Subject: Fan filter units for our new cleanroom ceilings

We build cleanrooms for chip makers and need our own ceiling fan filter unit: a flat box that draws air from the void above and blows it down through a HEPA filter, day and night. We expect to take 3,000 a year.

It lies in a 2 x 4 ft tee grid (1,219 x 610 mm module, tees 38 or 51 mm wide), often with units side by side. Some sites will hang it from four 1/4-20 eyebolts with 1 in shanks. Ducts leave us 420 mm of height, and two fitters must lift it, so 35 kg at most. Fitters do kneel on the free top; allow for 113 kg, tools included.

The mean speed at the outlet face should be 0.40 to 0.50 m/s and even. The filter must stop 99.99% at 0.3 micron, with no way round it. Silicone is banned. The void runs from 5 to 40 °C. People and sensitive tools work below, so keep it quiet, with no resonance anywhere in its speed range.

Supply is 208 to 240 V, 50/60 Hz, through a 1/2 in conduit fitting (22.2 mm hole); total draw should stay under 200 W. Speed is set on the unit, by 0-10 V, or by Modbus over RS-485.

The washable coarse filter on the intake should be our 508 mm square size. One person takes it out from above without tools and with a hand force under 20 N, but it must not shake loose. When the HEPA filter is loaded, we want to keep the fan.

Our maker is a sheet-metal shop with TIG welders. It buys sheet of 2,500 x 1,250 mm at most. We aim at a works cost of 550 dollars, with no more than 30,000 dollars of new tooling.

## Design

The grid fixes the plan size, and the void fixes the height. Everything that sticks out sideways, screw heads included, has to stay inside 1,219 x 610 because the next unit may lie against it. I make the foot 1,210 x 600. On 38 mm tees it still laps 14 mm on each side.

The opening inside the foot is 1,156 x 546 mm, or 0.631 m². At 0.45 m/s that is 0.284 m³/s, about 1,020 m³/h. I allow 170 Pa for clean filters, guards and turns, so the air itself takes 0.284 x 170 = 48 W.

**Air down, and nothing round the pack**

A HEPA pack with separators, 150 mm deep, would make the unit 463 mm high. A mini-pleat pack 51 mm deep keeps it at 364 mm, so I buy that.

The pack could be a loose cartridge clamped on a gasket. That puts some 3.4 m of gasket between dirty and clean air, and adds a clamping frame to the cost. I pot the pack instead, in polyurethane 9.5 mm wide and 48 mm deep, inside a frame of extruded 6063 rails. The frame is bonded into the cabinet by two beads of silicone-free sealant in a 3 mm gap. The price is that a loaded filter goes away together with its cabinet wall. The lid and fan lift off and go onto a new body, so the fan is kept.

Below the pack, an anodised guard sits in a slot of the same rails. One extrusion therefore carries the guard, the pack and the wall.

**One fan in a low box**

Two small fans would spread the air more easily, but they need two motors, and the motor is one of the dearest bought parts. At 550 dollars I use one backward-curved wheel, 310 mm across with seven blades. At 1,500 rpm its tip runs at π x 0.31 x 25 = 24 m/s.

If the wheel is half efficient, the shaft needs about 96 W. An induction motor at 50% would draw some 190 W, and the controls would use up the rest of the 200 W before the filters had loaded at all. So I buy an EC external-rotor motor rated at 170 W. Its rotor sits inside the wheel, which also saves height, and it takes a 0-10 V signal.

The wheel throws air sideways, but the pack wants it from above. A centre baffle under the wheel, 676 x 556 mm, sends the air to both ends. There the end baffles turn it down and back under the plate. Foam on the end baffles and under the lid takes up noise. A spun inlet ring dips 5 mm into the wheel's eye with a 3 mm radial gap, which limits backflow.

**A top that is both floor and fan mount**

Steel would be cheaper by the kilogram. Even at two thirds of my thicknesses, a steel lid and walls would add about 9.5 kg to a 31.1 kg unit, which breaks the 35 kg limit. So the sheet is 5052 aluminium: 3 mm for the lid, its plates and its stiffeners, 1.5 mm for the other pieces folded from it.

On the free top, the lid's widest unsupported part is 217 mm, between a stiffener and the end wall. I take a strip 300 mm wide with 1,110 N in its middle: 1,110 x 217 / 4 over 300 x 3² / 6 gives 134 MPa. The sheet yields at 160 MPa or more. A 2 mm lid would see 301 MPa and stay bent. Even at 3 mm the margin is only 1.2, where aluminium structures are usually given about 1.65. So I rivet a second 3 mm plate, 188 x 520 mm, under each end of the lid. It takes some 910 N between rivet rows 152 mm apart: 910 x 152 / 4 over the same 450 mm³ gives 77 MPa in the plate and leaves 57 MPa in the lid.

The stiffeners are two channels across the lid, 592 mm from wall to wall. With 1,110 N in the middle, legs 30 mm deep would see 113 MPa. I make them 35 mm, which gives a section modulus of 1,980 mm³ and 83 MPa. They also take four 20 mm posts, from which the centre baffle hangs. A 100 x 25 mm tube under the motor carries its load out to the baffle's 80 mm sides. I estimate the first mode of the whole mount at 39 Hz, against 30 Hz at the motor's top speed of 1,800 rpm.

The lid rests metal to metal on the rounded top bends of the walls. From there the walls' flanges fall inward at 45 degrees and carry a hollow 8 mm sponge gasket, which the lid squeezes by 2.6 mm. A leak here only loses air to the void, since it lies upstream of the pack.

**How the shop makes it**

A drawn lid would need a 1.2 m press tool, which I expect to exceed the whole tooling budget. Laser cutting and folding need none, so the cabinet, the baffles, the prefilter housing's walls and the electrical box are all folded sheet. The walls measure 3,600 mm round, more than the longest sheet, so they are two identical halves, TIG welded in the middle of the end walls.

The wheel's shroud and the inlet ring are spun. The blades are blanked, rolled and welded in by tabs. The guard is punched with a cluster tool, the rails and the prefilter's edges are extruded and mitred, and the posts are turned. New tooling is then a few extrusion dies, two spinning chucks, the cluster tool, the small blade and foam dies, and welding jigs. Motor, pack, switch, transformer, connectors and fasteners are bought.

**The coarse filter's catch**

The foam panel lies on a ledge that runs all round its housing. At one end it laps 5 mm under a short lip. At the other a leaf spring pushes it that way, under a longer lip. Pushed back 5 mm, it clears the short lip and swings up. I estimate 7 N at rest and 13 N where it comes free.

**Order of assembly**

1. Close the frame round the guard, lay in the pack, pour the potting and scan the cured filter on the bench.
2. Weld the body, press in its nuts, bed it on the frame in sealant, gun the upper bead and rivet.
3. Fit the lined end baffles and the gasket.
4. Weld the wheel, screw it to the motor and balance the two as one. Fix them to the baffle and tube.
5. Build up the lid with housing, stiffeners, plates and electrical box, hang the fan under it, centre the inlet ring and finish the wiring.
6. Lower the lid onto the walls and drive ten skirt screws. Test, then fit the box cover and the coarse filter.

**Check against the email**

- Grid: met on nominal sizes, 1,217.4 x 607.4 mm over the screw heads. Lengthwise that leaves only 1.6 mm to the next unit, so the folds and the placing in the grid are to be checked on the first units.
- Height: met, 364 of the 420 mm, to the top of the housing's ears.
- Mass: met, 31.1 kg.
- Fitter of 113 kg: not met yet. The sums give 77 MPa in the lid's plates and 83 MPa in a stiffener, margins on yield of 2.1 and 1.9. But they leave out the lid's edge, where the stiffeners hang from their end studs short of the walls, and the load has to cross some 55 mm of single 3 mm sheet. This edge has to be worked out and made stronger before release, within the 3.9 kg still free and the lid's present outline, and the whole top then tested on tees and hung. The model doesn't have the stronger edge yet.
- Eyebolts: met for thread and length. Four closed 1/4-20 inserts, 29 mm long, take the whole shank; their hold in the lid is to be tested.
- Face speed and evenness: to be tested. I expect rated flow to hold until the filters' resistance has risen by about half; after that the speed falls.
- Capture: the pack is bought to 99.99%. The potting and both beads are to be proved by a leak scan. Between the foot and the tees the model has no seal yet, and void air could get into the room there; a gasket has to be added, unless the buyer's tees carry one.
- Power: met, 170 W for the motor plus 10 VA for the controls.
- Conduit: met, the box has the 22.2 mm entry. Controls: to be tested. The card has the knob and a terminal for 0-10 V or Modbus, but its circuit and software are still to be proved.
- Supply: to be tested at 208 and 240 V, since the motor and the transformer are 230 V parts. Where the supply is taken between two phases, as 208 V usually is, both wires are live, but the model fuses only one; the other needs a fuse too.
- Resonance: to be tested with a run-up. 39 Hz is an estimate.
- Noise: to be tested.
- Silicone: met in the sealants, which are ordered silicone-free; the makers of the potting, the gaskets and the other bought parts have still to confirm it. Polyurethane foam is usually made with a silicone surfactant, so a grade without it has to be found for the linings and the coarse filter. 5 to 40 °C: to be tested. Running day and night: not shown; the motor's maker has to give its bearing life at 40 °C.
- Coarse filter: 508 mm size met. The push, about 16 N at the very end of travel, and the hold against vibration are to be tested.
- Keeping the fan: met, but not in place under the ducts. The lid has to rise 156 mm to bring the motor's tube over the walls, so its top would reach 520 mm, and the unit must first be moved to where there is height. Where units lie side by side, it has to be lifted anyway to reach the skirt screws.
- Cost and tooling: not costed. The single fan, bonded filter and folded sheet serve them.

One more weak spot is the gasket. The top weighs about 186 N, and sponge at the stiff end of its range could need 185 N, which leaves nothing for friction. The fitter would then have to lean on the lid while driving the screws. That stays open: a softer sponge has to be chosen before release, and its force at 2.6 mm of squeeze measured.

design.py (build123d, millimetres) builds the pieces and their assembly, and ends with product, the parts list, where each made piece names the folder of its shop programs. Its other words: bodies: what moves as one, the first standing still; joins: how the copies of a body hold; joints: a tree, each at 0 in the pose drawn; holds_by: the pair that keeps a setting, or hand, or load; stops: copies that meet at the end of a range; order: each copy with the way it comes from, and how far; show: about six seconds of the product at work; bends: pressed aside as the other moves; in_place: wound, tied or threaded where it sits; carries: the load of its use; yearly: how many are made in a year; spec: the ratings, loads, sizes and flows of such a product; turn: leaves its place by turning; harnesses: wires and cables with their ends, holds and runs, cut to length. Part 1 of 2:

FILE: design.py
"""Ceiling fan filter unit, nominal 2 x 4 ft, with an EC fan and a bonded HEPA filter."""
from math import cos, radians, sin, sqrt

from build123d import *


SHEET, THICK = 1.5, 3  # the lid is walked on; every bend has an inside radius of one thickness
SEAM, RELIEF, PLAY = 0.2, 1, 0.5
NOTCH = 2 * SHEET + RELIEF
RIVET, RIVET_HOLE = 3.2, 3.3
CLEAR = {3: 3.4, 4: 4.5, 5: 5.5, 6: 6.6}
STUD_HOLE, CLINCH_HOLE = 4, 5.4  # for M4 self-clinching studs and nuts
FOAM, FILM = 10, 0.2

# Body and lid
FOOT_L, FOOT_W, TOE = 1210, 600, 2.5  # the filter frame's foot lies on 1 1/2 or 2 in tees and carries the walls
LENGTH, WIDTH = FOOT_L - 2 * TOE, FOOT_W - 2 * TOE
SKIRT, TOP, LID_PLAY = 40, 238, 1  # with its screw heads, the lid stays inside the grid's 1219 x 610 module
LID_L, LID_W = (size + 2 * (LID_PLAY + THICK) for size in (LENGTH, WIDTH))
UNDER = TOP - THICK
# The lid sits on the walls' top bends; their flanges fall inward at 45 degrees and carry the gasket
FLANGE, CORNER_NOTCH = 15, (6, 14)
PEAK = UNDER + 2 * SHEET * sqrt(2)  # where the outer faces of wall and flange would meet
GASKET_D, GASKET_WALL, GASKET_FOOT, GASKET_AT = 8, 1, 6, 12
SKIRT_X, SKIRT_Y, SKIRT_Z = (-310, 0, 310), 100, 216
SKIRT_SLOT, SKIRT_SCREW_L = (6.5, 5.5), 10
INSERT_AT, INSERT_D = (574, 272), 9.9
INSERT_L = 29  # takes the whole 1 in shank of a shoulder eyebolt

# Filter
RAIL_H, RAIL_FOOT, RAIL_RIB, RAIL_LEDGE = 69, 20, 5.5, 19
FRAME_GAP, FOOT_BEAD, RIM_BEAD = 3, 8, 15  # two beads of sealant between frame and walls
FRAME_L, FRAME_W = (size - 2 * (SHEET + FRAME_GAP) for size in (LENGTH, WIDTH))
PACK_Z, PACK_H, PACK_IN, PACK_PLAY, PLEATS, FOLD, BAND = 16, 51, 11, 1, 280, 8, 1
PACK_L, PACK_W = FRAME_L - 2 * PACK_IN, FRAME_W - 2 * PACK_IN
KERB_H, ANGLE_LEG, ANGLE_H = 3, 25, 48
FRAME_RIVET_Y, FRAME_RIVET_Z, FRAME_RIVET_L, FRAME_GRIP = 281, 58, 12.5, 3 * SHEET + FRAME_GAP
ANGLE_HOLE = (FRAME_W / 2 - SHEET - FRAME_RIVET_Y, FRAME_RIVET_Z - PACK_Z)
GUARD_L, GUARD_W, GUARD_T = FRAME_L - 4, FRAME_W - 4, 1
SLOT, SLOT_PITCH, SLOT_COUNT = (6, 62), (11, 68), (105, 8)  # the webs run along the short span

# Baffles; tray, beam and posts put the fan's first mode near 39 Hz, against 30 Hz at top speed
BAFFLE_L, BAFFLE_W, BAFFLE_Z, BAFFLE_SIDE, BAFFLE_END = 676, 556, 104, 80, 25
BEAM_L, BEAM_W, BEAM_H, BEAM_T = 550, 100, 25, 2
BEAM_RIVET_X, BEAM_RIVET_Y, BEAM_ACCESS = 40, (110, 190, 265), 12
POST_AT, CHANNEL_X, CHANNEL_RIVETS = (320, 240), 333, 72
CHANNEL_W, STIFFENER_L, STIFFENER_LEG = 104, 558, 35
PLATE, PLATE_X = (188, 520), 486  # doubles the lid where a fitter kneels, clear of gasket and inserts
PLATE_HOLES = [(side * 76, 122 * k) for k in range(-2, 3) for side in (-1, 1)]
POST_D, POST_THREAD, POST_DRILLED, BAFFLE_WASHER = 20, 19, 24, (18, 1.6)
TIE_X, TIE_SLANT, TIE_HOLES = (-170, -275), (9, -33), 9  # outside the wheel
DECK = BAFFLE_Z + SHEET
POST_L = UNDER - THICK - DECK
WEB_Z, WING, WING_ANGLE = (118, 186), 80, 30
END_RIVET_Y, END_RIVET_Z = (-235, -11, 235), 133
WING_PAD, LID_PAD, LID_PAD_X = (70, 552), (102, 520), 466.5

# Fan: clockwise from above; 1050 m3/h against about 170 Pa at 1500 rpm, of which clean filters and guards take 140
STATOR_D, STATOR_H, STATOR_PCD, LEAD_X, LEAD_Y, LEAD_Z = 125, 22, 90, -70, 15, 8
ROTOR_D, ROTOR_H, HUB_D, HUB_T, HUB_PCD, RUN_GAP = 92, 45, 130, 6, 112, 1.5
WHEEL_D, BLADES, BLADE_H = 310, 7, 63
BLADE_R, BLADE_CENTRE, BLADE_FROM, BLADE_ARC = 200, 115, 20, 29
TAB_W, FOOT_TABS, TOP_TABS = 4, (5, 24), (12, 24)
EYE_D, EYE_R, EYE_H = 196, 15, 22
RING_D, RING_R, RING_H, RING_GAP, RING_PCD, RING_HOLE, INTAKE_D = 270, 20, 23, 3, 252, 5, 232
GRILLE_WIRE, GRILLE_SPOKE, GRILLE_RINGS = 2, 4, range(15, 120, 10)
THROAT_D = EYE_D - 2 * (RING_GAP + SHEET)
WHEEL_Z = DECK + STATOR_H + RUN_GAP + HUB_T

# Prefilter and its housing
HOUSING_L, HOUSING_W, HOUSING_H, LEDGE = 520, 513, 109, 20
EAR_W, EAR_H, EAR_CHAMFER = 110, 126, 6
# A spring keeps the panel 5 under the short lip; pushed back by hand, it lifts out there
SHORT_LIP, LONG_LIP = 6.5, 15
LEAF_T, LEAF_W, LEAF_R, LEAF_Z, LEAF_STEPS = 0.4, 12, 2, HOUSING_H + 7, (11, 50, EAR_W / 2)
LEAF_FREE = 9  # degrees: it presses with 7 N, and with 13 N where the panel comes free
LEAF_RIVETS, LEAF_RIVET, LEAF_HOLE, LEAF_SINK, LEAF_HEAD = [(-6, LEAF_Z), (6, LEAF_Z)], 2.5, 2.6, 4.5, 1.1
SOLE, FOOT_RIVETS = (440, 10), [(105 * k, 16) for k in range(-2, 3)]
PRE, EDGE_H, EDGE_W, EDGE_T = 508, 14, 10, 1  # 20 x 20 in panel
LEAF_ROOM = HOUSING_L - 2 * SHEET - PRE
RELEASE = LEAF_ROOM - LEAF_T - LEAF_HEAD
EAR_NOTCH = EAR_W + 4 * RELIEF
PAD = PRE - 2 * EDGE_T
WIRE_D, WIRE_L, WIRE_Y = 4, PAD - 1, (-125, 0, 125)
PRE_Z = TOP + HOUSING_H

# Electrical box; places on its floor and face are given in the frame of the unit
BOX_W, BOX_L, BOX_H, BOX_AT, BOX_FLANGE = 142, 392, 72, (-332, 94), 18
FACE, FLOOR = BOX_AT[0] - BOX_W / 2, TOP + SHEET
COVER_LIP, COVER_SCREW_Y = 14, BOX_L / 2 - 11
PANEL_Z, SWITCH_Y, CONDUIT_Y, KNOB_Y = 275, -8, 95, 200
SWITCH_CUT, ROCK = (30, 22), 30  # standard 30 x 22 panel cut-out
SWITCH_DEPTH, SWITCH_TABS, TAB_L = 20, (12, 11), 9
CONDUIT_D = 22.2  # for a 1/2 in conduit fitting
CARD_HOLES, BUSH_D, BUSH_L = [(0, 14), (0, -14), (-30, -4)], 7, 7  # about the speed control and its M7 bush
CARD_L, CARD_W, CARD_T, CARD_X, SPACER = 76, 54, 1.6, -4, 10
BOX_RIVET_Y = (-72, 260)
SOCKETS, SOCKET_D, SOCKET_ROOM = [(-333, -55), (-333, 185)], 16, 36  # the motor plugs in under the lid
SOCKET_NOSE, SOCKET_TAIL, CABLE_D = 15, 10, 5.7
GLAND_D, GLAND_Y, GLAND_Z = 12, 273, (259, 287)  # the bus comes in and goes on, apart from the mains
FIELD_AT, FIELD_PITCH = (14, 20), 3.81  # pin 1 of the card's field terminal
BLOCK_AT, FUSE_AT, TRANSFORMER_AT = (-345, 58), (-305, 5), (-306, 120)
BLOCK_FIX, FUSE_FIX, TRANSFORMER_FIX = 46, 58, 64
EARTHS, MOUNT_AT = [(-296, 32), (-280, -45)], (-274, 30)
POLE_PITCH, POLE_Z, BLOCK_W = 10, 8, 20
FUSE_TAB_X, FUSE_TAB_Z = 19, 14
COIL_Z, COIL_TAB_Y, COIL_TAB_PITCH = 22, 26, 12
FOOT_T, LUG_T, WASHER_T, PLAIN_T = 2, 0.8, 0.5, 0.8

# Labels, without their print
WARNING, NOTICE, SERIAL, RATING = (138, 102), (48, 102), (104, 27), (124, 102)
WARNING_AT, NOTICE_AT, SERIAL_AT, RATING_AT = (-522, -58), (-428, -58), (32, 125), (502, 56)

BASE = (Align.CENTER, Align.CENTER, Align.MIN)
HANG = (Align.CENTER, Align.CENTER, Align.MAX)
FLIP = Rot(180, 0, 0)
HALVES = [Rot(0, 0, 0), Rot(0, 0, 180)]


def corners(x, y):
    return [(x, y), (-x, y), (-x, -y), (x, -y)]


def bolt_circle(d):
    return corners(d / 2 * cos(radians(45)), d / 2 * sin(radians(45)))


def rivet_pairs(x, *rows):
    return [(x + side * CHANNEL_RIVETS / 2, y) for y in rows for side in (-1, 1)]


BOX_RIVETS = rivet_pairs(-CHANNEL_X, *BOX_RIVET_Y)
STIFFENER_HOLES = rivet_pairs(0, -POST_AT[1], POST_AT[1])
LID_STUDS = [(side * CHANNEL_X + x, y) for side in (-1, 1) for x, y in STIFFENER_HOLES]
PLATE_RIVETS = [(side * PLATE_X + x, y) for side in (-1, 1) for x, y in PLATE_HOLES]
HOUSING_SIDE, HOUSING_END = Pos(0, -HOUSING_W / 2, TOP), Pos(HOUSING_L / 2, 0, TOP) * Rot(0, 0, 90)
HOUSING_RIVETS = [half * wall * Pos(x, y, -THICK) * FLIP
                  for half in HALVES for wall in (HOUSING_SIDE, HOUSING_END) for x, y in FOOT_RIVETS]
BEAM_RIVETS = [at for y in BEAM_RIVET_Y for at in corners(BEAM_RIVET_X, y)]
FIXINGS = [(x + side * span / 2, y) for side in (-1, 1) for (x, y), span in
           [(BLOCK_AT, BLOCK_FIX), (FUSE_AT, FUSE_FIX), (TRANSFORMER_AT, TRANSFORMER_FIX)]]
TIES = [[Pos(LEAD_X, lead) * Rot(0, 0, slant) * Pos((x - LEAD_X) / cos(radians(slant)), 0) for x in TIE_X]
        for lead, slant in zip((-LEAD_Y, LEAD_Y), TIE_SLANT)]
BLADE_PLACES = [Rot(0, 0, 360 * k / BLADES) * Pos(-BLADE_CENTRE, 0) * Rot(0, 0, BLADE_FROM) for k in range(BLADES)]
CLIP_PLACES = [Pos(0, 0, WHEEL_Z + z) * BLADE_PLACES[k] for k, z in [(0, 12), (3, 54)]]  # as the balancer asks
SLOPE = Plane((0, 0, PEAK), x_dir=(1, 0, 0), z_dir=(0, 1, 1))
WALL_RIVETS = {side: [(-FRAME_RIVET_Y, FRAME_RIVET_Z), *[(side * y, END_RIVET_Z) for y in END_RIVET_Y if side * y < 0]]
               for side in (-1, 1)}
FRAME_CORNERS = [Pos(at) * Rot(0, 0, 180 + 90 * k) for k, at in enumerate(corners(FRAME_L / 2, FRAME_W / 2))]
FRAME_RIVETS = [half * Pos(LENGTH / 2, side * FRAME_RIVET_Y, FRAME_RIVET_Z) * Rot(0, 90, 0)
                for half in HALVES for side in (-1, 1)]
CARD_PLANE = Plane((FACE + SHEET + SPACER, KNOB_Y, PANEL_Z), x_dir=(0, 1, 0), z_dir=(1, 0, 0))


def folded(points, t=SHEET, radius=None):
    """Section of folded sheet, which lies to the left of the line through the points."""
    with BuildSketch() as section:
        with BuildLine():
            Polyline(*points)
            offset(amount=t, side=Side.LEFT, kind=Kind.INTERSECTION)
        make_face()
        for before, corner, after in zip(points, map(Vector, points[1:]), points[2:]):
            turn = 1 if (corner - before).cross(Vector(after) - corner).Z > 0 else -1
            outside, inside = section.vertices().sort_by_distance(corner)[:2][::turn]
            fillet(inside, radius or t)
            fillet(section.vertices().sort_by_distance(outside)[0], (radius or t) + t)
    return section.sketch


def channel(width, height, t=SHEET):
    return folded([(-width / 2, height), (-width / 2, 0), (width / 2, 0), (width / 2, height)], t)


def walls(width, height, lip=0, t=SHEET):
    """Section of two facing walls of a tray, with or without lips turned inward."""
    x = width / 2
    wall = folded([(x - 2 * t - RELIEF, 0), (x, 0), (x, height)] + ([(x - lip, height)] if lip else []), t)
    return wall + wall.mirror(Plane.YZ)


def tray_floor(length, width, t=SHEET):
    """Joins the walls by a floor, with a relief at each corner."""
    with Locations(*corners(length / 2, width / 2)):
        Box(*[2 * (2 * t + RELIEF)] * 3, mode=Mode.SUBTRACT)
    Box(length - 4 * t - 2 * RELIEF, width - 4 * t - 2 * RELIEF, t, align=BASE)


def pierce(places, d):
    """Upright holes through the piece that is being built."""
    with Locations(*places):
        Cylinder(d / 2, LENGTH, mode=Mode.SUBTRACT)


def pierce_wall(plane, places, d):
    """Holes through the one sheet that lies in the plane."""
    with Locations(*[plane.location * Pos(at) for at in places]):
        Cylinder(d / 2, 4 * THICK, mode=Mode.SUBTRACT)


def flat_pad(length, width, t):
    with BuildPart() as pad:
        with BuildSketch():
            RectangleRounded(length, width, 1)
        extrude(amount=t)
    return pad.part


def mitred(section, length):
    """A profile along x, its back on y = 0, mitred at both ends."""
    with BuildPart() as rail:
        extrude(Plane.YZ * section, length, both=True)
        for side in (-1, 1):
            split(bisect_by=Plane((side * length / 2, 0, 0), z_dir=(-side, -1, 0)))
    return rail.part


def bell(outside, throat, radius, height):
    """A spun flange on z = 0 that turns up into a throat; the radius is the hollow one."""
    with BuildPart() as spun:
        revolve(Plane.XZ * folded([(throat / 2, height), (throat / 2, 0), (outside / 2, 0)], radius=radius), Axis.Z)
    return spun.part


# Cabinet

def body_wall(length):
    """A wall along x, its outside on y = 0, with its flange mitred at both ends."""
    x, slant = length / 2, 2 * FLANGE
    with BuildPart() as wall:
        extrude(Plane.YZ * folded([(FLANGE, PEAK - FLANGE), (0, PEAK), (0, SHEET)]), x - CORNER_NOTCH[0], both=True)
        with BuildSketch(SLOPE):
            Polygon((x - PLAY, 0), (x, slant), (x - PLAY - slant / sqrt(2), slant), align=None)
            mirror(about=Plane.YZ)
        extrude(amount=-SHEET, mode=Mode.SUBTRACT)
    return wall.part


def make_body_half():
    x, y = LENGTH / 2, WIDTH / 2
    with BuildPart() as body:
        extrude(Pos(0, 0, SHEET) * folded([(-x, 0), (-x, -y), (x, -y), (x, 0)]), UNDER - CORNER_NOTCH[1] - SHEET, dir=(0, 0, 1))
        add(Pos(0, -y) * body_wall(LENGTH))
        with Locations(*[half * Pos(x, 0) * Rot(0, 0, 90) for half in HALVES]):
            add(body_wall(WIDTH))
        split(bisect_by=Plane.XZ)
        pierce_wall(Plane.XZ.offset(y), [(at, SKIRT_Z) for at in SKIRT_X], CLINCH_HOLE)
        for side, places in WALL_RIVETS.items():
            pierce_wall(Plane.YZ.offset(side * x), [(-SKIRT_Y, SKIRT_Z)], CLINCH_HOLE)
            pierce_wall(Plane.YZ.offset(side * x), places, RIVET_HOLE)
    return body.part


def make_corner_seal():  # shuts the notch and the mitre at a top corner of the body
    with BuildPart() as seal:
        with BuildSketch(Plane.XY.offset(UNDER - RELIEF)), Locations((RELIEF, RELIEF)):
            RectangleRounded(12, 12, 2, align=Align.MIN)
        extrude(amount=-CORNER_NOTCH[1] - 2)
        with BuildSketch(Plane.XY.offset(PEAK)):  # struck off level with the flanges
            Rectangle(LENGTH, WIDTH, align=Align.MIN)
        extrude(amount=-FLANGE, taper=45, mode=Mode.SUBTRACT)
        add(Pos(LENGTH / 2, WIDTH / 2) * make_body_half(), mode=Mode.SUBTRACT)
    return seal.part


def gasket_section():  # drawn free
    """A vented sponge tube on an adhesive foot. The weight of lid and fan squeezes it by a third."""
    with BuildSketch() as section:
        Circle(GASKET_D / 2, align=(Align.CENTER, Align.MIN))
        Rectangle(GASKET_FOOT, 2 * GASKET_WALL, align=(Align.CENTER, Align.MIN))
        with Locations((0, GASKET_D / 2)):
            Circle(GASKET_D / 2 - GASKET_WALL, mode=Mode.SUBTRACT)
    return Pos(0, PEAK - UNDER) * Rot(0, 0, -45) * Pos(GASKET_AT, 0) * section.sketch


def make_long_gasket():
    return mitred(gasket_section(), LENGTH)


def make_short_gasket():
    return mitred(gasket_section(), WIDTH)


def make_lid():
    with BuildPart() as lid:
        extrude(Plane.XZ * walls(LID_L, SKIRT, t=THICK), LID_W / 2 - THICK - SEAM, both=True)
        extrude(Plane.YZ * walls(LID_W, SKIRT, t=THICK), LID_L / 2 - THICK - SEAM, both=True)
        tray_floor(LID_L, LID_W, THICK)  # its corner reliefs lie outside the gasket and stay open
        mirror(about=Plane.XY, mode=Mode.REPLACE)
        pierce([(0, 0)], INTAKE_D)
        pierce(bolt_circle(RING_PCD) + LID_STUDS + EARTHS, STUD_HOLE)
        pierce(corners(*INSERT_AT), INSERT_D)
        pierce(corners(*POST_AT), CLEAR[6])
        pierce(BOX_RIVETS + HOUSING_RIVETS + PLATE_RIVETS, RIVET_HOLE)
        pierce(SOCKETS, SOCKET_D + 0.3)
        for plane, places in [(Plane.XZ, SKIRT_X), (Plane.YZ, (-SKIRT_Y, SKIRT_Y))]:
            with BuildSketch(plane), Locations(*[(at, SKIRT_Z - TOP) for at in places]):
                SlotOverall(*SKIRT_SLOT)
            extrude(amount=LID_L, both=True, mode=Mode.SUBTRACT)
    return lid.part


def make_lid_stiffener():  # takes the posts and a fitter's weight; one hole pattern serves both ends
    with BuildPart() as stiffener:
        extrude(FLIP * (Plane.XZ * channel(CHANNEL_W, STIFFENER_LEG, THICK)), STIFFENER_L / 2, both=True)
        pierce(STIFFENER_HOLES, CLEAR[4])
        pierce(rivet_pairs(0, *BOX_RIVET_Y), 8)  # clear the tails of the box's rivets
        pierce([(CHANNEL_X - POST_AT[0], side * POST_AT[1]) for side in (-1, 1)], CLEAR[6])
        pierce([(x + CHANNEL_X, y) for x, y in SOCKETS], SOCKET_ROOM)
    return stiffener.part


def make_lid_plate():
    with BuildPart() as plate:
        Box(*PLATE, THICK, align=HANG)
        pierce(PLATE_HOLES, RIVET_HOLE)
    return plate.part


def make_end_baffle():
    run, rise = WING * cos(radians(WING_ANGLE)), WING * sin(radians(WING_ANGLE))
    low, high = WEB_Z
    with BuildPart() as baffle:
        extrude(Plane.XZ * folded([(-run, low - rise), (0, low), (0, high), (-run, high + rise)]), BAFFLE_W / 2, both=True)
        pierce_wall(Plane.YZ, [(y, END_RIVET_Z) for y in END_RIVET_Y], RIVET_HOLE)
    return baffle.part


def make_baffle_lining():
    return flat_pad(*WING_PAD, FOAM)


def make_lid_lining():
    return flat_pad(*LID_PAD, FOAM)


# HEPA filter

def rail_section():
    """Web, foot and a rib for the guard, ledge and kerb for the pack; outside, a ramp leads the wall onto the toe."""
    rib, ledge, kerb = SHEET + GUARD_T + PLAY, PACK_Z - SHEET, PACK_IN - PACK_PLAY
    toe = (FRAME_W - FOOT_W) / 2
    return [(toe, 0), (RAIL_FOOT, 0), (RAIL_FOOT, SHEET), (SHEET, SHEET),
            (SHEET, rib), (RAIL_RIB, rib), (RAIL_RIB, rib + SHEET), (SHEET, rib + SHEET),
            (SHEET, ledge), (RAIL_LEDGE, ledge), (RAIL_LEDGE, PACK_Z),
            (kerb, PACK_Z), (kerb, PACK_Z + KERB_H), (kerb - SHEET, PACK_Z + KERB_H), (kerb - SHEET, PACK_Z),
            (SHEET, PACK_Z), (SHEET, RAIL_H), (0, RAIL_H), (0, FOOT_BEAD), (-FRAME_GAP / 2, SHEET), (toe, SHEET)]


def make_long_rail():
    return mitred(Polygon(*rail_section(), align=None), FRAME_L)


def make_short_rail():
    section = Polygon(*rail_section(), align=None)
    with BuildPart() as rail:
        add(mitred(section, FRAME_W))
        pierce_wall(Plane.XZ, [(side * FRAME_RIVET_Y, FRAME_RIVET_Z) for side in (-1, 1)], RIVET_HOLE)
    return rail.part


def make_corner_angle():
    with BuildPart() as angle:
        Box(ANGLE_LEG, SHEET, ANGLE_H, align=Align.MIN)
        Box(SHEET, ANGLE_LEG, ANGLE_H, align=Align.MIN)
        for leg in (Plane.XZ, Plane.YZ):  # one in each leg, so that it fits every corner
            pierce_wall(leg, [ANGLE_HOLE], RIVET_HOLE)
    return angle.part


def make_face_guard():
    slot = Rectangle(*SLOT).wire()
    face = Face(Rectangle(GUARD_L, GUARD_W).wire(), [at * slot for at in GridLocations(*SLOT_PITCH, *SLOT_COUNT)])
    with BuildPart() as guard:
        extrude(face, GUARD_T, dir=(0, 0, 1), clean=False)
    return guard.part


def make_hepa_pack():  # without the separator lines between its pleats
    step = (PACK_L - BAND) / (2 * PLEATS)
    folds = [((k - PLEATS) * step, k % 2 * (PACK_H - FOLD)) for k in range(2 * PLEATS + 1)]
    with BuildPart() as pack:
        with BuildSketch(Plane.XZ.offset(BAND - PACK_W / 2)):
            Polygon(*folds, *[(x, z + FOLD) for x, z in reversed(folds)], align=None)
        extrude(amount=PACK_W - 2 * BAND)
        with BuildSketch():  # edge band
            Rectangle(PACK_L, PACK_W)
            offset(amount=-BAND, mode=Mode.SUBTRACT)
        extrude(amount=PACK_H)
    return pack.part


def make_potting():  # poured into the open frame on the bench, where the filter is then scanned
    with BuildPart() as potting:
        with BuildSketch(Plane.XY.offset(PACK_Z)):
            Rectangle(FRAME_L - 2 * SHEET, FRAME_W - 2 * SHEET)
            Rectangle(PACK_L, PACK_W, mode=Mode.SUBTRACT)
        extrude(amount=ANGLE_H)
        with BuildSketch(Plane.XY.offset(PACK_Z)):  # the kerb
            Rectangle(PACK_L + 2 * (PACK_PLAY + SHEET), PACK_W + 2 * (PACK_PLAY + SHEET))
            offset(amount=-SHEET, mode=Mode.SUBTRACT)
        extrude(amount=KERB_H, mode=Mode.SUBTRACT)
        with Locations(*[at * Pos(SHEET, SHEET, PACK_Z) for at in FRAME_CORNERS]):
            add(make_corner_angle(), mode=Mode.SUBTRACT)
        with Locations(*FRAME_RIVETS):  # rubber plugs in the rivet holes leave blind pockets for the tails, unset and set
            add(make_rivet(FRAME_GRIP), mode=Mode.SUBTRACT)
            Cylinder(RIVET_HOLE / 2, FRAME_RIVET_L + RELIEF, align=HANG, mode=Mode.SUBTRACT)
    return potting.part


def bead(z, height):
    """Sealant between the filter frame and the walls."""
    with BuildPart() as ring:
        with BuildSketch(Plane.XY.offset(z)):
            RectangleRounded(LENGTH - 2 * SHEET, WIDTH - 2 * SHEET, SHEET)
            Rectangle(FRAME_L, FRAME_W, mode=Mode.SUBTRACT)
        extrude(amount=height)
    return ring.part


def make_foot_seal():  # gunned onto the toe; the walls' lower edges are bedded in it
    with BuildPart() as seal:
        add(bead(SHEET, FOOT_BEAD))
        for z, ramp in [(SHEET, FRAME_GAP), (FOOT_BEAD, 0)]:
            with BuildSketch(Plane.XY.offset(z)):
                Rectangle(FRAME_L + ramp, FRAME_W + ramp)
        loft(ruled=True, mode=Mode.SUBTRACT)
    return seal.part


def make_rim_seal():  # gunned in from inside the open body; once cured, it also packs the rivets
    with BuildPart() as seal:
        add(bead(RAIL_H - RIM_BEAD, RIM_BEAD))
        with Locations(*FRAME_RIVETS):
            Cylinder(RIVET / 2, FRAME_GRIP, align=HANG, mode=Mode.SUBTRACT)
    return seal.part


# Fan

def make_centre_baffle():
    with BuildPart() as baffle:
        extrude(Plane.XZ * walls(BAFFLE_L, BAFFLE_END), BAFFLE_W / 2 - SHEET - SEAM, both=True)
        extrude(Plane.YZ * walls(BAFFLE_W, BAFFLE_SIDE), BAFFLE_L / 2 - SHEET - SEAM, both=True)
        tray_floor(BAFFLE_L, BAFFLE_W)
        pierce(corners(*POST_AT), CLEAR[6])
        pierce(bolt_circle(STATOR_PCD), CLEAR[5])
        pierce(BEAM_RIVETS, RIVET_HOLE)
        pierce([at * Pos(0, side * TIE_HOLES / 2) for at in TIES[0] + TIES[1] for side in (-1, 1)], 4)  # cable ties
    return baffle.part


def make_motor_beam():  # a closed section, which doesn't twist under the fan
    with BuildPart() as beam:
        with BuildSketch(Plane.XZ):
            Rectangle(BEAM_W, BEAM_H)
            offset(amount=-BEAM_T, mode=Mode.SUBTRACT)
        extrude(amount=BEAM_L / 2, both=True)
        pierce_wall(Plane.XY.offset(BEAM_H / 2), BEAM_RIVETS, RIVET_HOLE)
        pierce_wall(Plane.XY.offset(BEAM_H / 2), bolt_circle(STATOR_PCD), CLEAR[5])
        pierce_wall(Plane.XY.offset(-BEAM_H / 2), bolt_circle(STATOR_PCD), BEAM_ACCESS)
    return beam.part


def make_post():
    with BuildPart() as post:
        Cylinder(POST_D / 2, POST_L)
        chamfer(post.edges().filter_by(GeomType.CIRCLE), 0.5)
        with Locations(*post.faces().filter_by(Plane.XY)):
            CounterBoreHole(2.5, 3, POST_THREAD, POST_DRILLED)  # M6
    return post.part


def tab_places(*angles):
    return [at * Rot(0, 0, a) * Pos(BLADE_R, 0) for at in BLADE_PLACES for a in angles]


def make_backplate():
    with BuildPart() as plate:
        with BuildSketch():
            Circle(WHEEL_D / 2)
            with Locations(*tab_places(*FOOT_TABS)):
                Rectangle(SHEET + 0.3, TAB_W + 0.3, mode=Mode.SUBTRACT)
        extrude(amount=SHEET)
        pierce([(0, 0)], ROTOR_D + 0.3)
        pierce(bolt_circle(HUB_PCD), CLEAR[4])
    return plate.part


def make_blade():
    tab_arc = TAB_W / radians(BLADE_R)
    with BuildPart() as blade:
        tabs = [(a - tab_arc / 2, tab_arc, z, SHEET) for z, row in [(-SHEET, FOOT_TABS), (BLADE_H, TOP_TABS)] for a in row]
        for start, arc, z, height in [(0, BLADE_ARC, 0, BLADE_H), *tabs]:
            with BuildSketch(Plane.XZ.rotated((0, 0, start))), Locations((BLADE_R, z + height / 2)):
                Rectangle(SHEET, height)
            revolve(axis=Axis.Z, revolution_arc=arc)
    return blade.part


def make_shroud():
    with BuildPart() as shroud:
        add(bell(WHEEL_D, EYE_D, EYE_R, EYE_H))
        pierce(tab_places(*TOP_TABS), CLEAR[4])
    return shroud.part


def make_inlet_ring():
    with BuildPart() as ring:
        add(bell(RING_D, THROAT_D, RING_R, RING_H))
        pierce(bolt_circle(RING_PCD), RING_HOLE)  # wide, to centre the ring on the wheel
    return ring.part


# Prefilter

def housing_wall(length):
    """A wall along x with its foot and ledges turned to +y, and the notch for its ear."""
    with BuildPart() as wall:
        extrude(Plane.YZ * folded([(LEDGE, HOUSING_H), (0, HOUSING_H), (0, 0), (LEDGE, 0)]), length / 2, both=True)
        with Locations((0, 0, HOUSING_H)):
            Box(EAR_NOTCH, 2 * LEDGE, 2 * NOTCH, mode=Mode.SUBTRACT)
        with Locations((0, LEDGE)):  # the foot is wider between the corners
            Box(*SOLE, SHEET, align=(Align.CENTER, Align.MIN, Align.MIN))
    return wall.part


def make_housing_side():
    flanged = HOUSING_L - 2 * (LEDGE + PLAY)
    with BuildPart() as side:
        Box(HOUSING_L, SHEET, HOUSING_H, align=(Align.CENTER, Align.MIN, Align.MIN))
        with Locations((0, 0, 0), (0, 0, HOUSING_H)):
            Box(flanged + 2 * SHEET, 2 * LEDGE, 2 * NOTCH, mode=Mode.SUBTRACT)
        add(housing_wall(flanged))
        with Locations((0, 0, HOUSING_H - NOTCH)):  # plain ear
            Box(EAR_W, SHEET, NOTCH + EDGE_H + 1, align=(Align.CENTER, Align.MIN, Align.MIN))
        chamfer(side.edges().filter_by(Axis.Y).group_by(Axis.Z)[-1], EAR_CHAMFER)
        pierce_wall(Plane.XY, FOOT_RIVETS, RIVET_HOLE)
    return side.part


def make_housing_end(lip=SHORT_LIP):
    with BuildPart() as wall:
        add(housing_wall(HOUSING_W - 2 * SHEET))
        extrude(Plane.YZ * folded([(lip, EAR_H), (0, EAR_H), (0, HOUSING_H - NOTCH)]), EAR_W / 2, both=True)  # ear and lip
        fillet(wall.edges().filter_by(Axis.Z).group_by(Axis.Z)[-1], 2)
        pierce_wall(Plane.XY, FOOT_RIVETS, RIVET_HOLE)
    return wall.part


def make_housing_catch_end():
    with BuildPart() as wall:
        add(make_housing_end(LONG_LIP))
        with Locations(Plane.XZ), Locations(*LEAF_RIVETS):
            CounterSinkHole(LEAF_HOLE / 2, LEAF_SINK / 2, 2 * SHEET, 90)
    return wall.part


def make_ear_ledge():  # carries the ledge on behind an ear, so that no air gets round the panel
    with BuildPart() as ledge:
        with BuildSketch(Plane.YZ):
            Rectangle(LEDGE, SHEET, align=Align.MIN)
            Rectangle(SHEET, LEDGE, align=Align.MIN)
        extrude(amount=EAR_NOTCH / 2 - PLAY, both=True)
    return ledge.part


def make_leaf_spring():
    root, knee, tip = LEAF_STEPS
    rise = LEAF_ROOM - LEAF_T
    points = [(-tip, rise), (-knee, rise), (-root, 0), (root, 0), (knee, rise), (tip, rise)]
    with BuildPart() as leaf:
        extrude(folded(points, LEAF_T, LEAF_R), LEAF_W / 2, both=True)
        fillet(leaf.edges().filter_by(Axis.Y), 2)
        pierce_wall(Plane.XZ, [(x, 0) for x, _ in LEAF_RIVETS], LEAF_HOLE)
    return leaf.part


def edge_section():
    return [(0, 0), (EDGE_W, 0), (EDGE_W, EDGE_T), (EDGE_T, EDGE_T), (EDGE_T, EDGE_H - EDGE_T),
            (EDGE_W, EDGE_H - EDGE_T), (EDGE_W, EDGE_H), (0, EDGE_H)]


def make_prefilter_edge():
    return mitred(Polygon(*edge_section(), align=None), PRE)


def make_prefilter_foam():
    return flat_pad(PAD, PAD, FOAM)


def make_support_wire():
    with BuildPart() as wire:
        Cylinder(WIRE_D / 2, WIRE_L, rotation=(0, 90, 0))
    return wire.part


# Electrical box

def make_electrical_box():
    floor = Plane((-BOX_AT[0], -BOX_AT[1], 0), x_dir=(1, 0, 0))
    face = Plane((-BOX_W / 2, -BOX_AT[1], PANEL_Z - TOP), x_dir=(0, 1, 0), z_dir=(1, 0, 0))
    with BuildPart() as box:
        extrude(Plane.XZ * walls(BOX_W, BOX_H - SHEET), BOX_L / 2 - SHEET - SEAM, both=True)
        extrude(Plane.YZ * walls(BOX_L, BOX_H, BOX_FLANGE), BOX_W / 2 - SHEET - SEAM, both=True)
        tray_floor(BOX_W, BOX_L)
        pierce_wall(floor, BOX_RIVETS, RIVET_HOLE)
        pierce_wall(floor, [(-POST_AT[0], POST_AT[1])], 16)  # clears the head of a post screw
        pierce_wall(floor, SOCKETS, SOCKET_ROOM)
        pierce_wall(floor, FIXINGS, STUD_HOLE)
        pierce_wall(floor, EARTHS, CLEAR[4])
        pierce_wall(Plane.XY.offset(BOX_H), [(0, -COVER_SCREW_Y), (0, COVER_SCREW_Y)], CLINCH_HOLE)
        pierce_wall(face.offset(BOX_W), [(GLAND_Y, z - PANEL_Z) for z in GLAND_Z], GLAND_D + 0.3)
        pierce_wall(face, [(CONDUIT_Y, 0)], CONDUIT_D)
        pierce_wall(face, [(KNOB_Y, 0)], BUSH_D + PLAY)
        pierce_wall(face, [(KNOB_Y + u, v) for u, v in CARD_HOLES], CLEAR[3])
        with BuildSketch(face), Locations((SWITCH_Y, 0)):
            Rectangle(*SWITCH_CUT)
        extrude(amount=SHEET, mode=Mode.SUBTRACT)
    return box.part


def make_box_cover():
    front = -BOX_W / 2 - SEAM - SHEET
    with BuildPart() as cover:
        extrude(Plane.XZ * folded([(BOX_W / 2, SHEET), (front, SHEET), (front, SHEET - COVER_LIP)]), BOX_L / 2, both=True)
        fillet(cover.edges().filter_by(Axis.Z).group_by(Axis.X)[-1], 2)
        fillet(cover.edges().filter_by(Axis.X).group_by(Axis.Z)[0], 2)
        pierce([(0, -COVER_SCREW_Y), (0, COVER_SCREW_Y)], 5)
    return cover.part


def make_control_card():  # its origin is the axis of the speed control
    with BuildPart() as card:
        with Locations((CARD_X, 0)):
            Box(CARD_L, CARD_W, CARD_T, align=BASE)
        pierce(CARD_HOLES, 3.2)
        pierce([(0, -4.8), (0, 4.8)], 1.8)  # lugs of the potentiometer
    return card.part


def make_label(size):
    return flat_pad(*size, FILM)


# Bought parts

def make_motor_stator():
    with BuildPart() as stator:
        Cylinder(STATOR_D / 2, STATOR_H, align=BASE)
        Box(-LEAD_X, 4 * LEAD_Y, 2 * LEAD_Z, align=(Align.MAX, Align.CENTER, Align.MIN))  # cable outlet
        Cylinder(15, STATOR_H + ROTOR_H, align=BASE)  # bearing tube
        with Locations(*bolt_circle(STATOR_PCD)):
            Cylinder(2.5, 12, align=BASE, mode=Mode.SUBTRACT)
    return stator.part


def make_motor_rotor():
    with BuildPart() as rotor:
        Cylinder(ROTOR_D / 2, ROTOR_H, align=BASE)
        fillet(rotor.edges().sort_by(Axis.Z)[-1], 10)
        Cylinder(HUB_D / 2, HUB_T, align=HANG)
        with Locations((0, 0, -HUB_T)):
            Cylinder(15.05, ROTOR_H - RUN_GAP, align=BASE, mode=Mode.SUBTRACT)
        pierce(bolt_circle(HUB_PCD), 4)
    return rotor.part


def make_balance_clip():  # over a blade's inner edge, where running drives it home
    with BuildPart() as clip:
        for start, wide, mode in [(-0.2, SHEET + 1.2, Mode.ADD), (0, SHEET, Mode.SUBTRACT)]:
            with BuildSketch(Plane.XZ.rotated((0, 0, start))), Locations((BLADE_R, 0)):
                Rectangle(wide, 10)
            revolve(axis=Axis.Z, revolution_arc=3.5, mode=mode)
    return clip.part


def make_finger_guard():  # shuts the inlet while the prefilter is off
    with BuildPart() as guard:
        with BuildSketch(), PolarLocations(RING_PCD / 2 - 5, 4, 45):  # flattened eyes
            SlotOverall(20, 10)
        extrude(amount=SHEET)
        with Locations(*[Pos(0, 0, GRILLE_SPOKE / 2 + PLAY) * Rot(0, 0, a) for a in (45, 135)]):
            Cylinder(GRILLE_SPOKE / 2, RING_PCD - 14, rotation=(0, 90, 0))
        with Locations((0, 0, GRILLE_SPOKE + GRILLE_WIRE / 2)):
            for radius in GRILLE_RINGS:
                Torus(radius, GRILLE_WIRE / 2)
        pierce(bolt_circle(RING_PCD), RING_HOLE)
    return guard.part


def make_switch_body():
    w, h = SWITCH_CUT[0] - 0.3, SWITCH_CUT[1] - 0.3
    with BuildPart() as switch:
        Box(w + 4, h + 4, 2.5, align=BASE)
        chamfer(switch.edges().group_by(Axis.Z)[-1], 1)
        Box(w, h, SWITCH_DEPTH, align=HANG)
        with BuildSketch(Plane.XZ):  # spring barbs behind the panel
            Polygon((-w / 2, -9), (w / 2, -9), (w / 2 + 0.7, -SHEET), (-w / 2 - 0.7, -SHEET), align=None)
        extrude(amount=4, both=True)
        Box(w - 2.5, h - 2.5, 20, mode=Mode.SUBTRACT)
        with Locations((0, 0, -SWITCH_DEPTH)), GridLocations(*SWITCH_TABS, 2, 2):
            Box(0.8, 6.3, TAB_L, align=HANG)
        Cylinder(1.5, h, rotation=(90, 0, 0))
    return switch.part


def make_switch_rocker():
    with BuildPart() as rocker:
        with BuildSketch(Plane.XZ):
            with BuildLine():
                Polyline((-12, -4), (12, -4))
                RadiusArc((12, -4), (9.5, 8.5), -12.7)
                ThreePointArc((9.5, 8.5), (0, 6.5), (-9.5, 8.5))
                RadiusArc((-9.5, 8.5), (-12, -4), -12.7)
            make_face()
            Circle(1.55, mode=Mode.SUBTRACT)
        extrude(amount=9.5, both=True)
    return rocker.part


def make_potentiometer():  # z = 0 is the back of the card
    with BuildPart() as pot:
        Box(11, 9.5, SPACER, align=BASE)
        Cylinder(BUSH_D / 2, SPACER + BUSH_L, align=BASE)
        with Locations((0, 0, 3)):
            Cylinder(2.55, SPACER + BUSH_L, align=BASE, mode=Mode.SUBTRACT)
    return pot.part


def make_speed_shaft():
    with BuildPart() as shaft:
        Cylinder(2.5, SPACER + 4, align=HANG)
        Cylinder(3, 6, align=BASE)
        with Locations((0, 0, 6)):
            Box(1, 6, 3, mode=Mode.SUBTRACT)
    return shaft.part


def foot(span, width):
    """The base of a unit that stands on two M4 studs."""
    with BuildPart() as base:
        Box(span + 10, width, FOOT_T, align=BASE)
        pierce([(-span / 2, 0), (span / 2, 0)], CLEAR[4])
    return base.part


def make_terminal_block():  # the mains from the conduit lands on its +y side: N, L, PE
    with BuildPart() as block:
        add(foot(BLOCK_FIX, 12))
        Box(3 * POLE_PITCH, BLOCK_W, BLOCK_W, align=BASE)
        for side in (-1, 1):  # wire entries and screw wells
            pierce_wall(Plane.XZ.offset(side * BLOCK_W / 2), [(k * POLE_PITCH, POLE_Z) for k in (-1, 0, 1)], 4.5)
            pierce_wall(Plane.XY.offset(BLOCK_W), [(k * POLE_PITCH, side * BLOCK_W / 4) for k in (-1, 0, 1)], 5)
    return block.part


def make_fuse_holder():
    with BuildPart() as holder:
        add(foot(FUSE_FIX, 12))
        Box(42, 12, 5, align=BASE)
        Box(28, 12, 17, align=BASE)
        with GridLocations(2 * FUSE_TAB_X, 0, 2, 1):
            Box(0.8, 6.3, FUSE_TAB_Z, align=BASE)
    return holder.part


def make_transformer():
    with BuildPart() as transformer:
        with Locations((0, 0, COIL_Z)):
            Box(32, 38, 24)
        fillet(transformer.edges().filter_by(Axis.Z), 5)
        with Locations((0, 0, COIL_Z)), GridLocations(COIL_TAB_PITCH, 0, 2, 1):
            Box(0.8, 2 * COIL_TAB_Y, 4.8)  # tabs of both windings
        Box(48, 18, 42, align=BASE)
        add(foot(TRANSFORMER_FIX, 18))
    return transformer.part


def make_tie_mount():
    with BuildPart() as mount:
        Box(19, 19, 1.5, align=BASE)
        Box(5, 8, 5, align=BASE)
        with Locations((0, 0, 1.5)):
            Box(5, 4, 2, align=BASE, mode=Mode.SUBTRACT)
    return mount.part


def make_gland():
    with BuildPart() as gland:
        with Locations((0, 0, 5.5)):
            Cylinder(8.3, 14.5, align=BASE)
        fillet(gland.edges().sort_by(Axis.Z)[-1], 3)
        add(make_nut(6, 15, 3.5))
        Cylinder(GLAND_D / 2, 16)
        Cylinder(3, 22, align=BASE)  # blanking pin
    return gland.part


def make_socket():  # z = 0 is the underside of the lid
    with BuildPart() as socket:
        add(FLIP * make_nut(12, 19, 4))
        Cylinder(7.5, SOCKET_NOSE, align=HANG)
        Cylinder(SOCKET_D / 2, SOCKET_TAIL, align=BASE)
        with Locations((0, 0, -SOCKET_NOSE)):  # M12 coupling, IEC 61076-2
            Cylinder(6, 9, align=BASE, mode=Mode.SUBTRACT)
            Cylinder(4, 9, align=BASE)
    return socket.part


def make_field_terminal():
    with BuildPart() as terminal:
        Box(16.6, 7.2, 9, align=BASE)  # header
        with Locations((0, 2, 9)):  # plug
            Box(16, 11, 10, align=BASE)
        pierce_wall(Plane.XY.offset(19), [((k - 1.5) * FIELD_PITCH, 0) for k in range(4)], 2.8)
    return terminal.part


def make_conduit_plug():  # the electrician takes it out for the conduit
    with BuildPart() as plug:
        with BuildSketch(Plane.XZ):
            Polygon((0, 0.8), (12, 0.8), (12, 0), (11, 0), (11, -SHEET), (11.5, -SHEET - 0.4), (10.6, -8), (10, -8),
                    (10, -0.4), (0, -0.4), align=None)
        revolve(axis=Axis.Z)
    return plug.part


def make_hanging_insert():
    with BuildPart() as nut:
        Cylinder(12.7 / 2, 0.8, align=BASE)
        chamfer(nut.edges().sort_by(Axis.Z)[-1], 0.4)
        Cylinder(INSERT_D / 2, INSERT_L, align=HANG)
        with Locations((0, 0, -THICK)):  # the bulge, as set
            Cylinder(INSERT_D / 2 + 1, 1.5, align=HANG)
        Cylinder(6.35 / 2, 2 * (INSERT_L - 1), mode=Mode.SUBTRACT)
    return nut.part


def make_leaf_rivet():  # as set, flush outside the ear
    with BuildPart() as rivet:
        Cone(LEAF_RIVET / 2, LEAF_SINK / 2, (LEAF_SINK - LEAF_RIVET) / 2, align=HANG)
        Cylinder(LEAF_RIVET / 2, SHEET + LEAF_T, align=HANG)
        with Locations((0, 0, -SHEET - LEAF_T)):
            Cylinder(2, LEAF_HEAD, align=HANG)
    return rivet.part


def make_rivet(grip):
    with BuildPart() as rivet:
        Cylinder(3.1, 1, align=BASE)
        fillet(rivet.edges().sort_by(Axis.Z)[-1], 0.8)
        Cylinder(RIVET / 2, grip + 4, align=HANG)
        with Locations((0, 0, -grip)):
            Cylinder(2.3, 2, align=HANG)
        Cylinder(0.8, 3, mode=Mode.SUBTRACT)
    return rivet.part


def make_screw(d, length, head_d, head_h):
    with BuildPart() as screw:
        Cylinder(head_d / 2, head_h, align=BASE)
        fillet(screw.edges().sort_by(Axis.Z)[-1], head_h / 2)
        Cylinder(d / 2, length, align=HANG)
        with Locations(Pos(0, 0, head_h), Pos(0, 0, head_h) * Rot(0, 0, 90)):
            Box(d, d / 5, head_h, mode=Mode.SUBTRACT)
    return screw.part


def make_flange_screw():
    with BuildPart() as screw:
        add(make_screw(4, SKIRT_SCREW_L, 7.6, 2.2))
        Cylinder(9.4 / 2, 0.8, align=BASE)
    return screw.part


def make_nut(d, flats, height):
    with BuildPart() as nut:
        with BuildSketch():
            RegularPolygon(flats / 2, 6, major_radius=False)
            Circle(d / 2, mode=Mode.SUBTRACT)
        extrude(amount=height)
    return nut.part


def make_clinch_nut():
    with BuildPart() as nut:
        Cylinder(7.9 / 2, 2, align=BASE)
        Cylinder(CLINCH_HOLE / 2, 0.9, align=HANG)
        pierce([(0, 0)], 4)
    return nut.part


def make_stud(length):  # without the head that is pressed flush into the sheet
    with BuildPart() as stud:
        Cylinder(STUD_HOLE / 2, length, align=BASE)
    return stud.part


def make_washer(d, t, bore=4.3):  # lock washers without their teeth
    with BuildPart() as washer:
        Cylinder(d / 2, t, align=BASE)
        pierce([(0, 0)], bore)
    return washer.part


if __name__ == "__main__":
    def put(places, z, piece, turn=Rot(0, 0, 0)):
        return [Pos(x, y, z) * turn * piece for x, y in places]

    def both(piece, *places):
        """Copies on both ends or sides of the unit."""
        return [half * at * piece for half in HALVES for at in places]

    def on_face(y, z=PANEL_Z, depth=0):
        return Plane((FACE + depth, y, z), x_dir=(0, -1, 0), z_dir=(-1, 0, 0)).location

    rivet, clinch_nut, clip = make_rivet(THICK + SHEET), make_clinch_nut(), make_balance_clip()
    m3, m4 = make_screw(3, 6, 5.6, 2.4), make_screw(4, 8, 8, 3.1)
    m5, m6, m4_nut = make_screw(5, 12, 9.5, 3.7), make_screw(6, 16, 10.5, 3.3), make_nut(4, 7, 5)
    angle, seal, blade, edge = make_corner_angle(), make_corner_seal(), make_blade(), make_prefilter_edge()
    spacer, stud, toothed = make_nut(3, 5.5, SPACER), make_stud(12), make_washer(8, WASHER_T)
    gland, gland_nut, socket = make_gland(), make_nut(GLAND_D, 17, 5), make_socket()
    end_wall, outward = Pos(LENGTH / 2 - SHEET, 0), Rot(0, 90, 0)
    skirt = [Pos(x, -LID_W / 2, SKIRT_Z) * Rot(90, 0, 0) for x in SKIRT_X]
    skirt += [Pos(LID_L / 2, y, SKIRT_Z) * outward for y in (-SKIRT_Y, SKIRT_Y)]
    cover_screws = [(BOX_AT[0], BOX_AT[1] + y) for y in (-COVER_SCREW_Y, COVER_SCREW_Y)]
    field_entries = [Pos(FACE + BOX_W, GLAND_Y, z) * outward for z in GLAND_Z]
    catch_end, panel = HALVES[1] * HOUSING_END, Pos(LEAF_ROOM / 2, 0, PRE_Z)
    ear_ledges = [wall * Pos(0, SHEET, HOUSING_H) * Rot(-90, 0, 0) for wall in (HOUSING_SIDE, HOUSING_END)]
    wing = Pos(0, 0, (WEB_Z[1] - WEB_Z[0]) / 2) * Rot(0, WING_ANGLE, 0) * Pos(WING_PAD[0] / 2 - WING, 0, -SHEET - FOAM)
    wings = [end_wall * Pos(0, 0, sum(WEB_Z) / 2) * turn * wing for turn in (Rot(0, 0, 0), FLIP)]
    assembly = Compound(children=[
        *both(make_body_half(), Pos()),  # Body half
        *[at * Pos(-FRAME_GAP - SHEET, -FRAME_GAP - SHEET) * seal for at in FRAME_CORNERS],  # Corner sealant
        *both(make_long_gasket(), Pos(0, -WIDTH / 2, UNDER)),  # Long gasket
        *both(make_short_gasket(), Pos(LENGTH / 2, 0, UNDER) * Rot(0, 0, 90)),  # Short gasket
        *both(make_long_rail(), Pos(0, -FRAME_W / 2)),  # Long rail
        *both(make_short_rail(), Pos(FRAME_L / 2, 0) * Rot(0, 0, 90)),  # Short rail
        *[at * Pos(SHEET, SHEET, PACK_Z) * angle for at in FRAME_CORNERS],  # Corner angle
        Pos(0, 0, SHEET) * make_face_guard(),  # Face guard-1
        Pos(0, 0, PACK_Z) * make_hepa_pack(),  # HEPA filter pack-1
        Pos() * make_potting(),  # Potting-1
        Pos() * make_foot_seal(),  # Foot sealant-1
        Pos() * make_rim_seal(),  # Rim sealant-1
        *[at * make_rivet(FRAME_GRIP) for at in FRAME_RIVETS],  # Frame rivet
        *both(make_end_baffle(), end_wall),  # End baffle
        *both(make_rivet(2 * SHEET), *[Pos(LENGTH / 2, y, END_RIVET_Z) * outward for y in END_RIVET_Y]),  # End rivet
        *both(make_baffle_lining(), *wings),  # Baffle lining
        Pos(0, 0, TOP) * make_lid(),  # Lid-1
        *both(Pos(0, 0, -THICK - LID_PLAY - SHEET) * FLIP * clinch_nut, *skirt),  # Wall nut
        *both(make_flange_screw(), *skirt),  # Skirt screw
        *put(corners(*INSERT_AT), TOP, make_hanging_insert()),  # Hanging insert
        *both(make_lid_stiffener(), Pos(-CHANNEL_X, 0, UNDER)),  # Lid stiffener
        *put(LID_STUDS, TOP, stud, FLIP),  # Stiffener stud
        *put(LID_STUDS, UNDER - THICK, m4_nut, FLIP),  # Stiffener nut
        *both(make_lid_plate(), Pos(PLATE_X, 0, UNDER)),  # Lid plate
        *put(PLATE_RIVETS, TOP, make_rivet(2 * THICK)),  # Plate rivet
        *both(make_lid_lining(), Pos(LID_PAD_X, 0, UNDER - THICK - FOAM)),  # Lid lining
        *put(corners(*POST_AT), DECK + POST_L / 2, make_post()),  # Post
        *put(corners(*POST_AT), TOP, m6),  # Post screw
        *put(corners(*POST_AT), BAFFLE_Z, make_washer(*BAFFLE_WASHER, 6.4), FLIP),  # Baffle washer
        *put(corners(*POST_AT), BAFFLE_Z - BAFFLE_WASHER[1], m6, FLIP),  # Baffle screw
        Pos(0, 0, BAFFLE_Z) * make_centre_baffle(),  # Centre baffle-1
        Pos(0, 0, BAFFLE_Z - BEAM_H / 2) * make_motor_beam(),  # Motor beam-1
        *put(BEAM_RIVETS, DECK, make_rivet(SHEET + BEAM_T)),  # Beam rivet
        Pos(0, 0, DECK) * make_motor_stator(),  # Motor stator-1
        Pos(0, 0, WHEEL_Z) * make_motor_rotor(),  # Motor rotor-1
        *put(bolt_circle(STATOR_PCD), BAFFLE_Z - BEAM_T, m5, FLIP),  # Motor screw
        Pos(0, 0, WHEEL_Z) * make_backplate(),  # Impeller backplate-1
        *[Pos(0, 0, WHEEL_Z + SHEET) * at * blade for at in BLADE_PLACES],  # Impeller blade
        Pos(0, 0, WHEEL_Z + SHEET + BLADE_H) * make_shroud(),  # Impeller shroud-1
        *put(bolt_circle(HUB_PCD), WHEEL_Z + SHEET, make_washer(9, PLAIN_T)),  # Hub washer
        *put(bolt_circle(HUB_PCD), WHEEL_Z + SHEET + PLAIN_T, m4),  # Hub screw
        *[at * clip for at in CLIP_PLACES],  # Balance clip
        Pos(0, 0, FLOOR) * FLIP * make_inlet_ring(),  # Inlet ring-1
        Pos(0, 0, FLOOR) * make_finger_guard(),  # Finger guard-1
        *put(bolt_circle(RING_PCD), UNDER, stud),  # Ring stud
        *put(bolt_circle(RING_PCD), FLOOR + SHEET, m4_nut),  # Ring nut
        *both(make_housing_side(), HOUSING_SIDE),  # Housing side
        HOUSING_END * make_housing_end(),  # Housing end-1
        catch_end * make_housing_catch_end(),  # Housing catch end-1
        *both(make_ear_ledge(), *ear_ledges),  # Ear ledge
        catch_end * Pos(0, SHEET, LEAF_Z) * make_leaf_spring(),  # Leaf spring-1
        *[catch_end * Plane.XZ.location * Pos(at) * make_leaf_rivet() for at in LEAF_RIVETS],  # Leaf rivet
        *[at * rivet for at in HOUSING_RIVETS],  # Housing rivet
        *[panel * Rot(0, 0, 90 * k) * Pos(0, -PRE / 2) * edge for k in range(4)],  # Prefilter edge
        *[panel * Pos(0, y, EDGE_T + WIRE_D / 2) * make_support_wire() for y in WIRE_Y],  # Support wire
        panel * Pos(0, 0, EDGE_H - EDGE_T - FOAM) * make_prefilter_foam(),  # Prefilter foam-1
        Pos(*BOX_AT, TOP) * make_electrical_box(),  # Electrical box-1
        *put(BOX_RIVETS, FLOOR, rivet),  # Box rivet
        Pos(*BOX_AT, TOP + BOX_H) * make_box_cover(),  # Box cover-1
        *put(cover_screws, TOP + BOX_H - SHEET, clinch_nut, FLIP),  # Clinch nut
        *put(cover_screws, FLOOR + BOX_H, toothed),  # Cover washer
        *put(cover_screws, FLOOR + BOX_H + WASHER_T, m4),  # Cover screw
        on_face(SWITCH_Y) * make_switch_body(),  # Switch body-1
        on_face(SWITCH_Y) * Rot(0, ROCK / 2, 0) * make_switch_rocker(),  # Switch rocker-1
        on_face(CONDUIT_Y) * make_conduit_plug(),  # Conduit plug-1
        CARD_PLANE.location * make_control_card(),  # Control card-1
        CARD_PLANE.location * Pos(*FIELD_AT, CARD_T) * Pos(1.5 * FIELD_PITCH, 0) * make_field_terminal(),  # Field terminal-1
        on_face(KNOB_Y, depth=SHEET + SPACER) * make_potentiometer(),  # Potentiometer-1
        on_face(KNOB_Y, depth=SHEET - BUSH_L - SEAM) * make_speed_shaft(),  # Speed shaft-1
        on_face(KNOB_Y) * make_nut(BUSH_D, 11, 2.5),  # Bush nut-1
        *[CARD_PLANE.location * Pos(u, v, -SPACER) * spacer for u, v in CARD_HOLES],  # Spacer
        *[CARD_PLANE.location * Pos(u, v, CARD_T) * m3 for u, v in CARD_HOLES],  # Card screw
        *[on_face(KNOB_Y + u, PANEL_Z + v) * m3 for u, v in CARD_HOLES],  # Panel screw
        *put(FIXINGS, TOP, make_stud(10)),  # Stud
        *put(FIXINGS, FLOOR + FOOT_T, m4_nut),  # Nut
        *put(EARTHS, UNDER, stud),  # Earth stud
        *put(EARTHS, FLOOR, toothed),  # Toothed washer
        *put(EARTHS, FLOOR + WASHER_T + LUG_T, m4_nut),  # Earth nut
        Pos(*BLOCK_AT, FLOOR) * make_terminal_block(),  # Terminal block-1
        Pos(*FUSE_AT, FLOOR) * make_fuse_holder(),  # Fuse holder-1
        Pos(*TRANSFORMER_AT, FLOOR) * make_transformer(),  # Transformer-1
        Pos(*MOUNT_AT, FLOOR) * make_tie_mount(),  # Tie mount-1
        Pos(*SOCKETS[0], UNDER) * socket,  # Power socket-1
        Pos(*SOCKETS[1], UNDER) * socket,  # Signal socket-1
        *put(SOCKETS, TOP, make_nut(SOCKET_D, 19, 5)),  # Socket nut
        *[at * gland for at in field_entries],  # Field gland
        *[at * Pos(0, 0, -SHEET) * FLIP * gland_nut for at in field_entries],  # Field gland nut
        Pos(*WARNING_AT, TOP) * make_label(WARNING),  # Warning label-1
        Pos(*NOTICE_AT, TOP) * make_label(NOTICE),  # Notice label-1
        Rot(90, 0, 0) * Pos(*SERIAL_AT, WIDTH / 2) * make_label(SERIAL),  # Serial label-1
        Rot(90, 0, 0) * Pos(*RATING_AT, WIDTH / 2) * make_label(RATING),  # Rating label-1
    ])


def copies(name, count):
    return [f"{name}-{k + 1}" for k in range(count)]


def made(names, material="aluminium 5052-H32", finish="aluminium", **more):
    return {name: {"folder": name.lower().replace(" ", "_"), "material": material, "finish": finish, **more} for name in names}


def bought(names, what, **more):
    return {name: {"bought": what, **more} for name in names}


def rivets(names, length):
    return bought(names, f"closed-end blind rivet {RIVET} x {length}", material="aluminium", finish="aluminium", set=True)


def thread(d, pitch, start, end, male=False, at=(0, 0)):
    return {"male": male, "d": d, "pitch": pitch, "from": [*at, start], "to": [*at, end]}


def joined(many, to, how):
    return [[copy, to, how] for copy in many]


def step(names, way=(0, 0, 1), travel=100):
    return {"put": [names] if isinstance(names, str) else names, "from": way, "travel": travel}
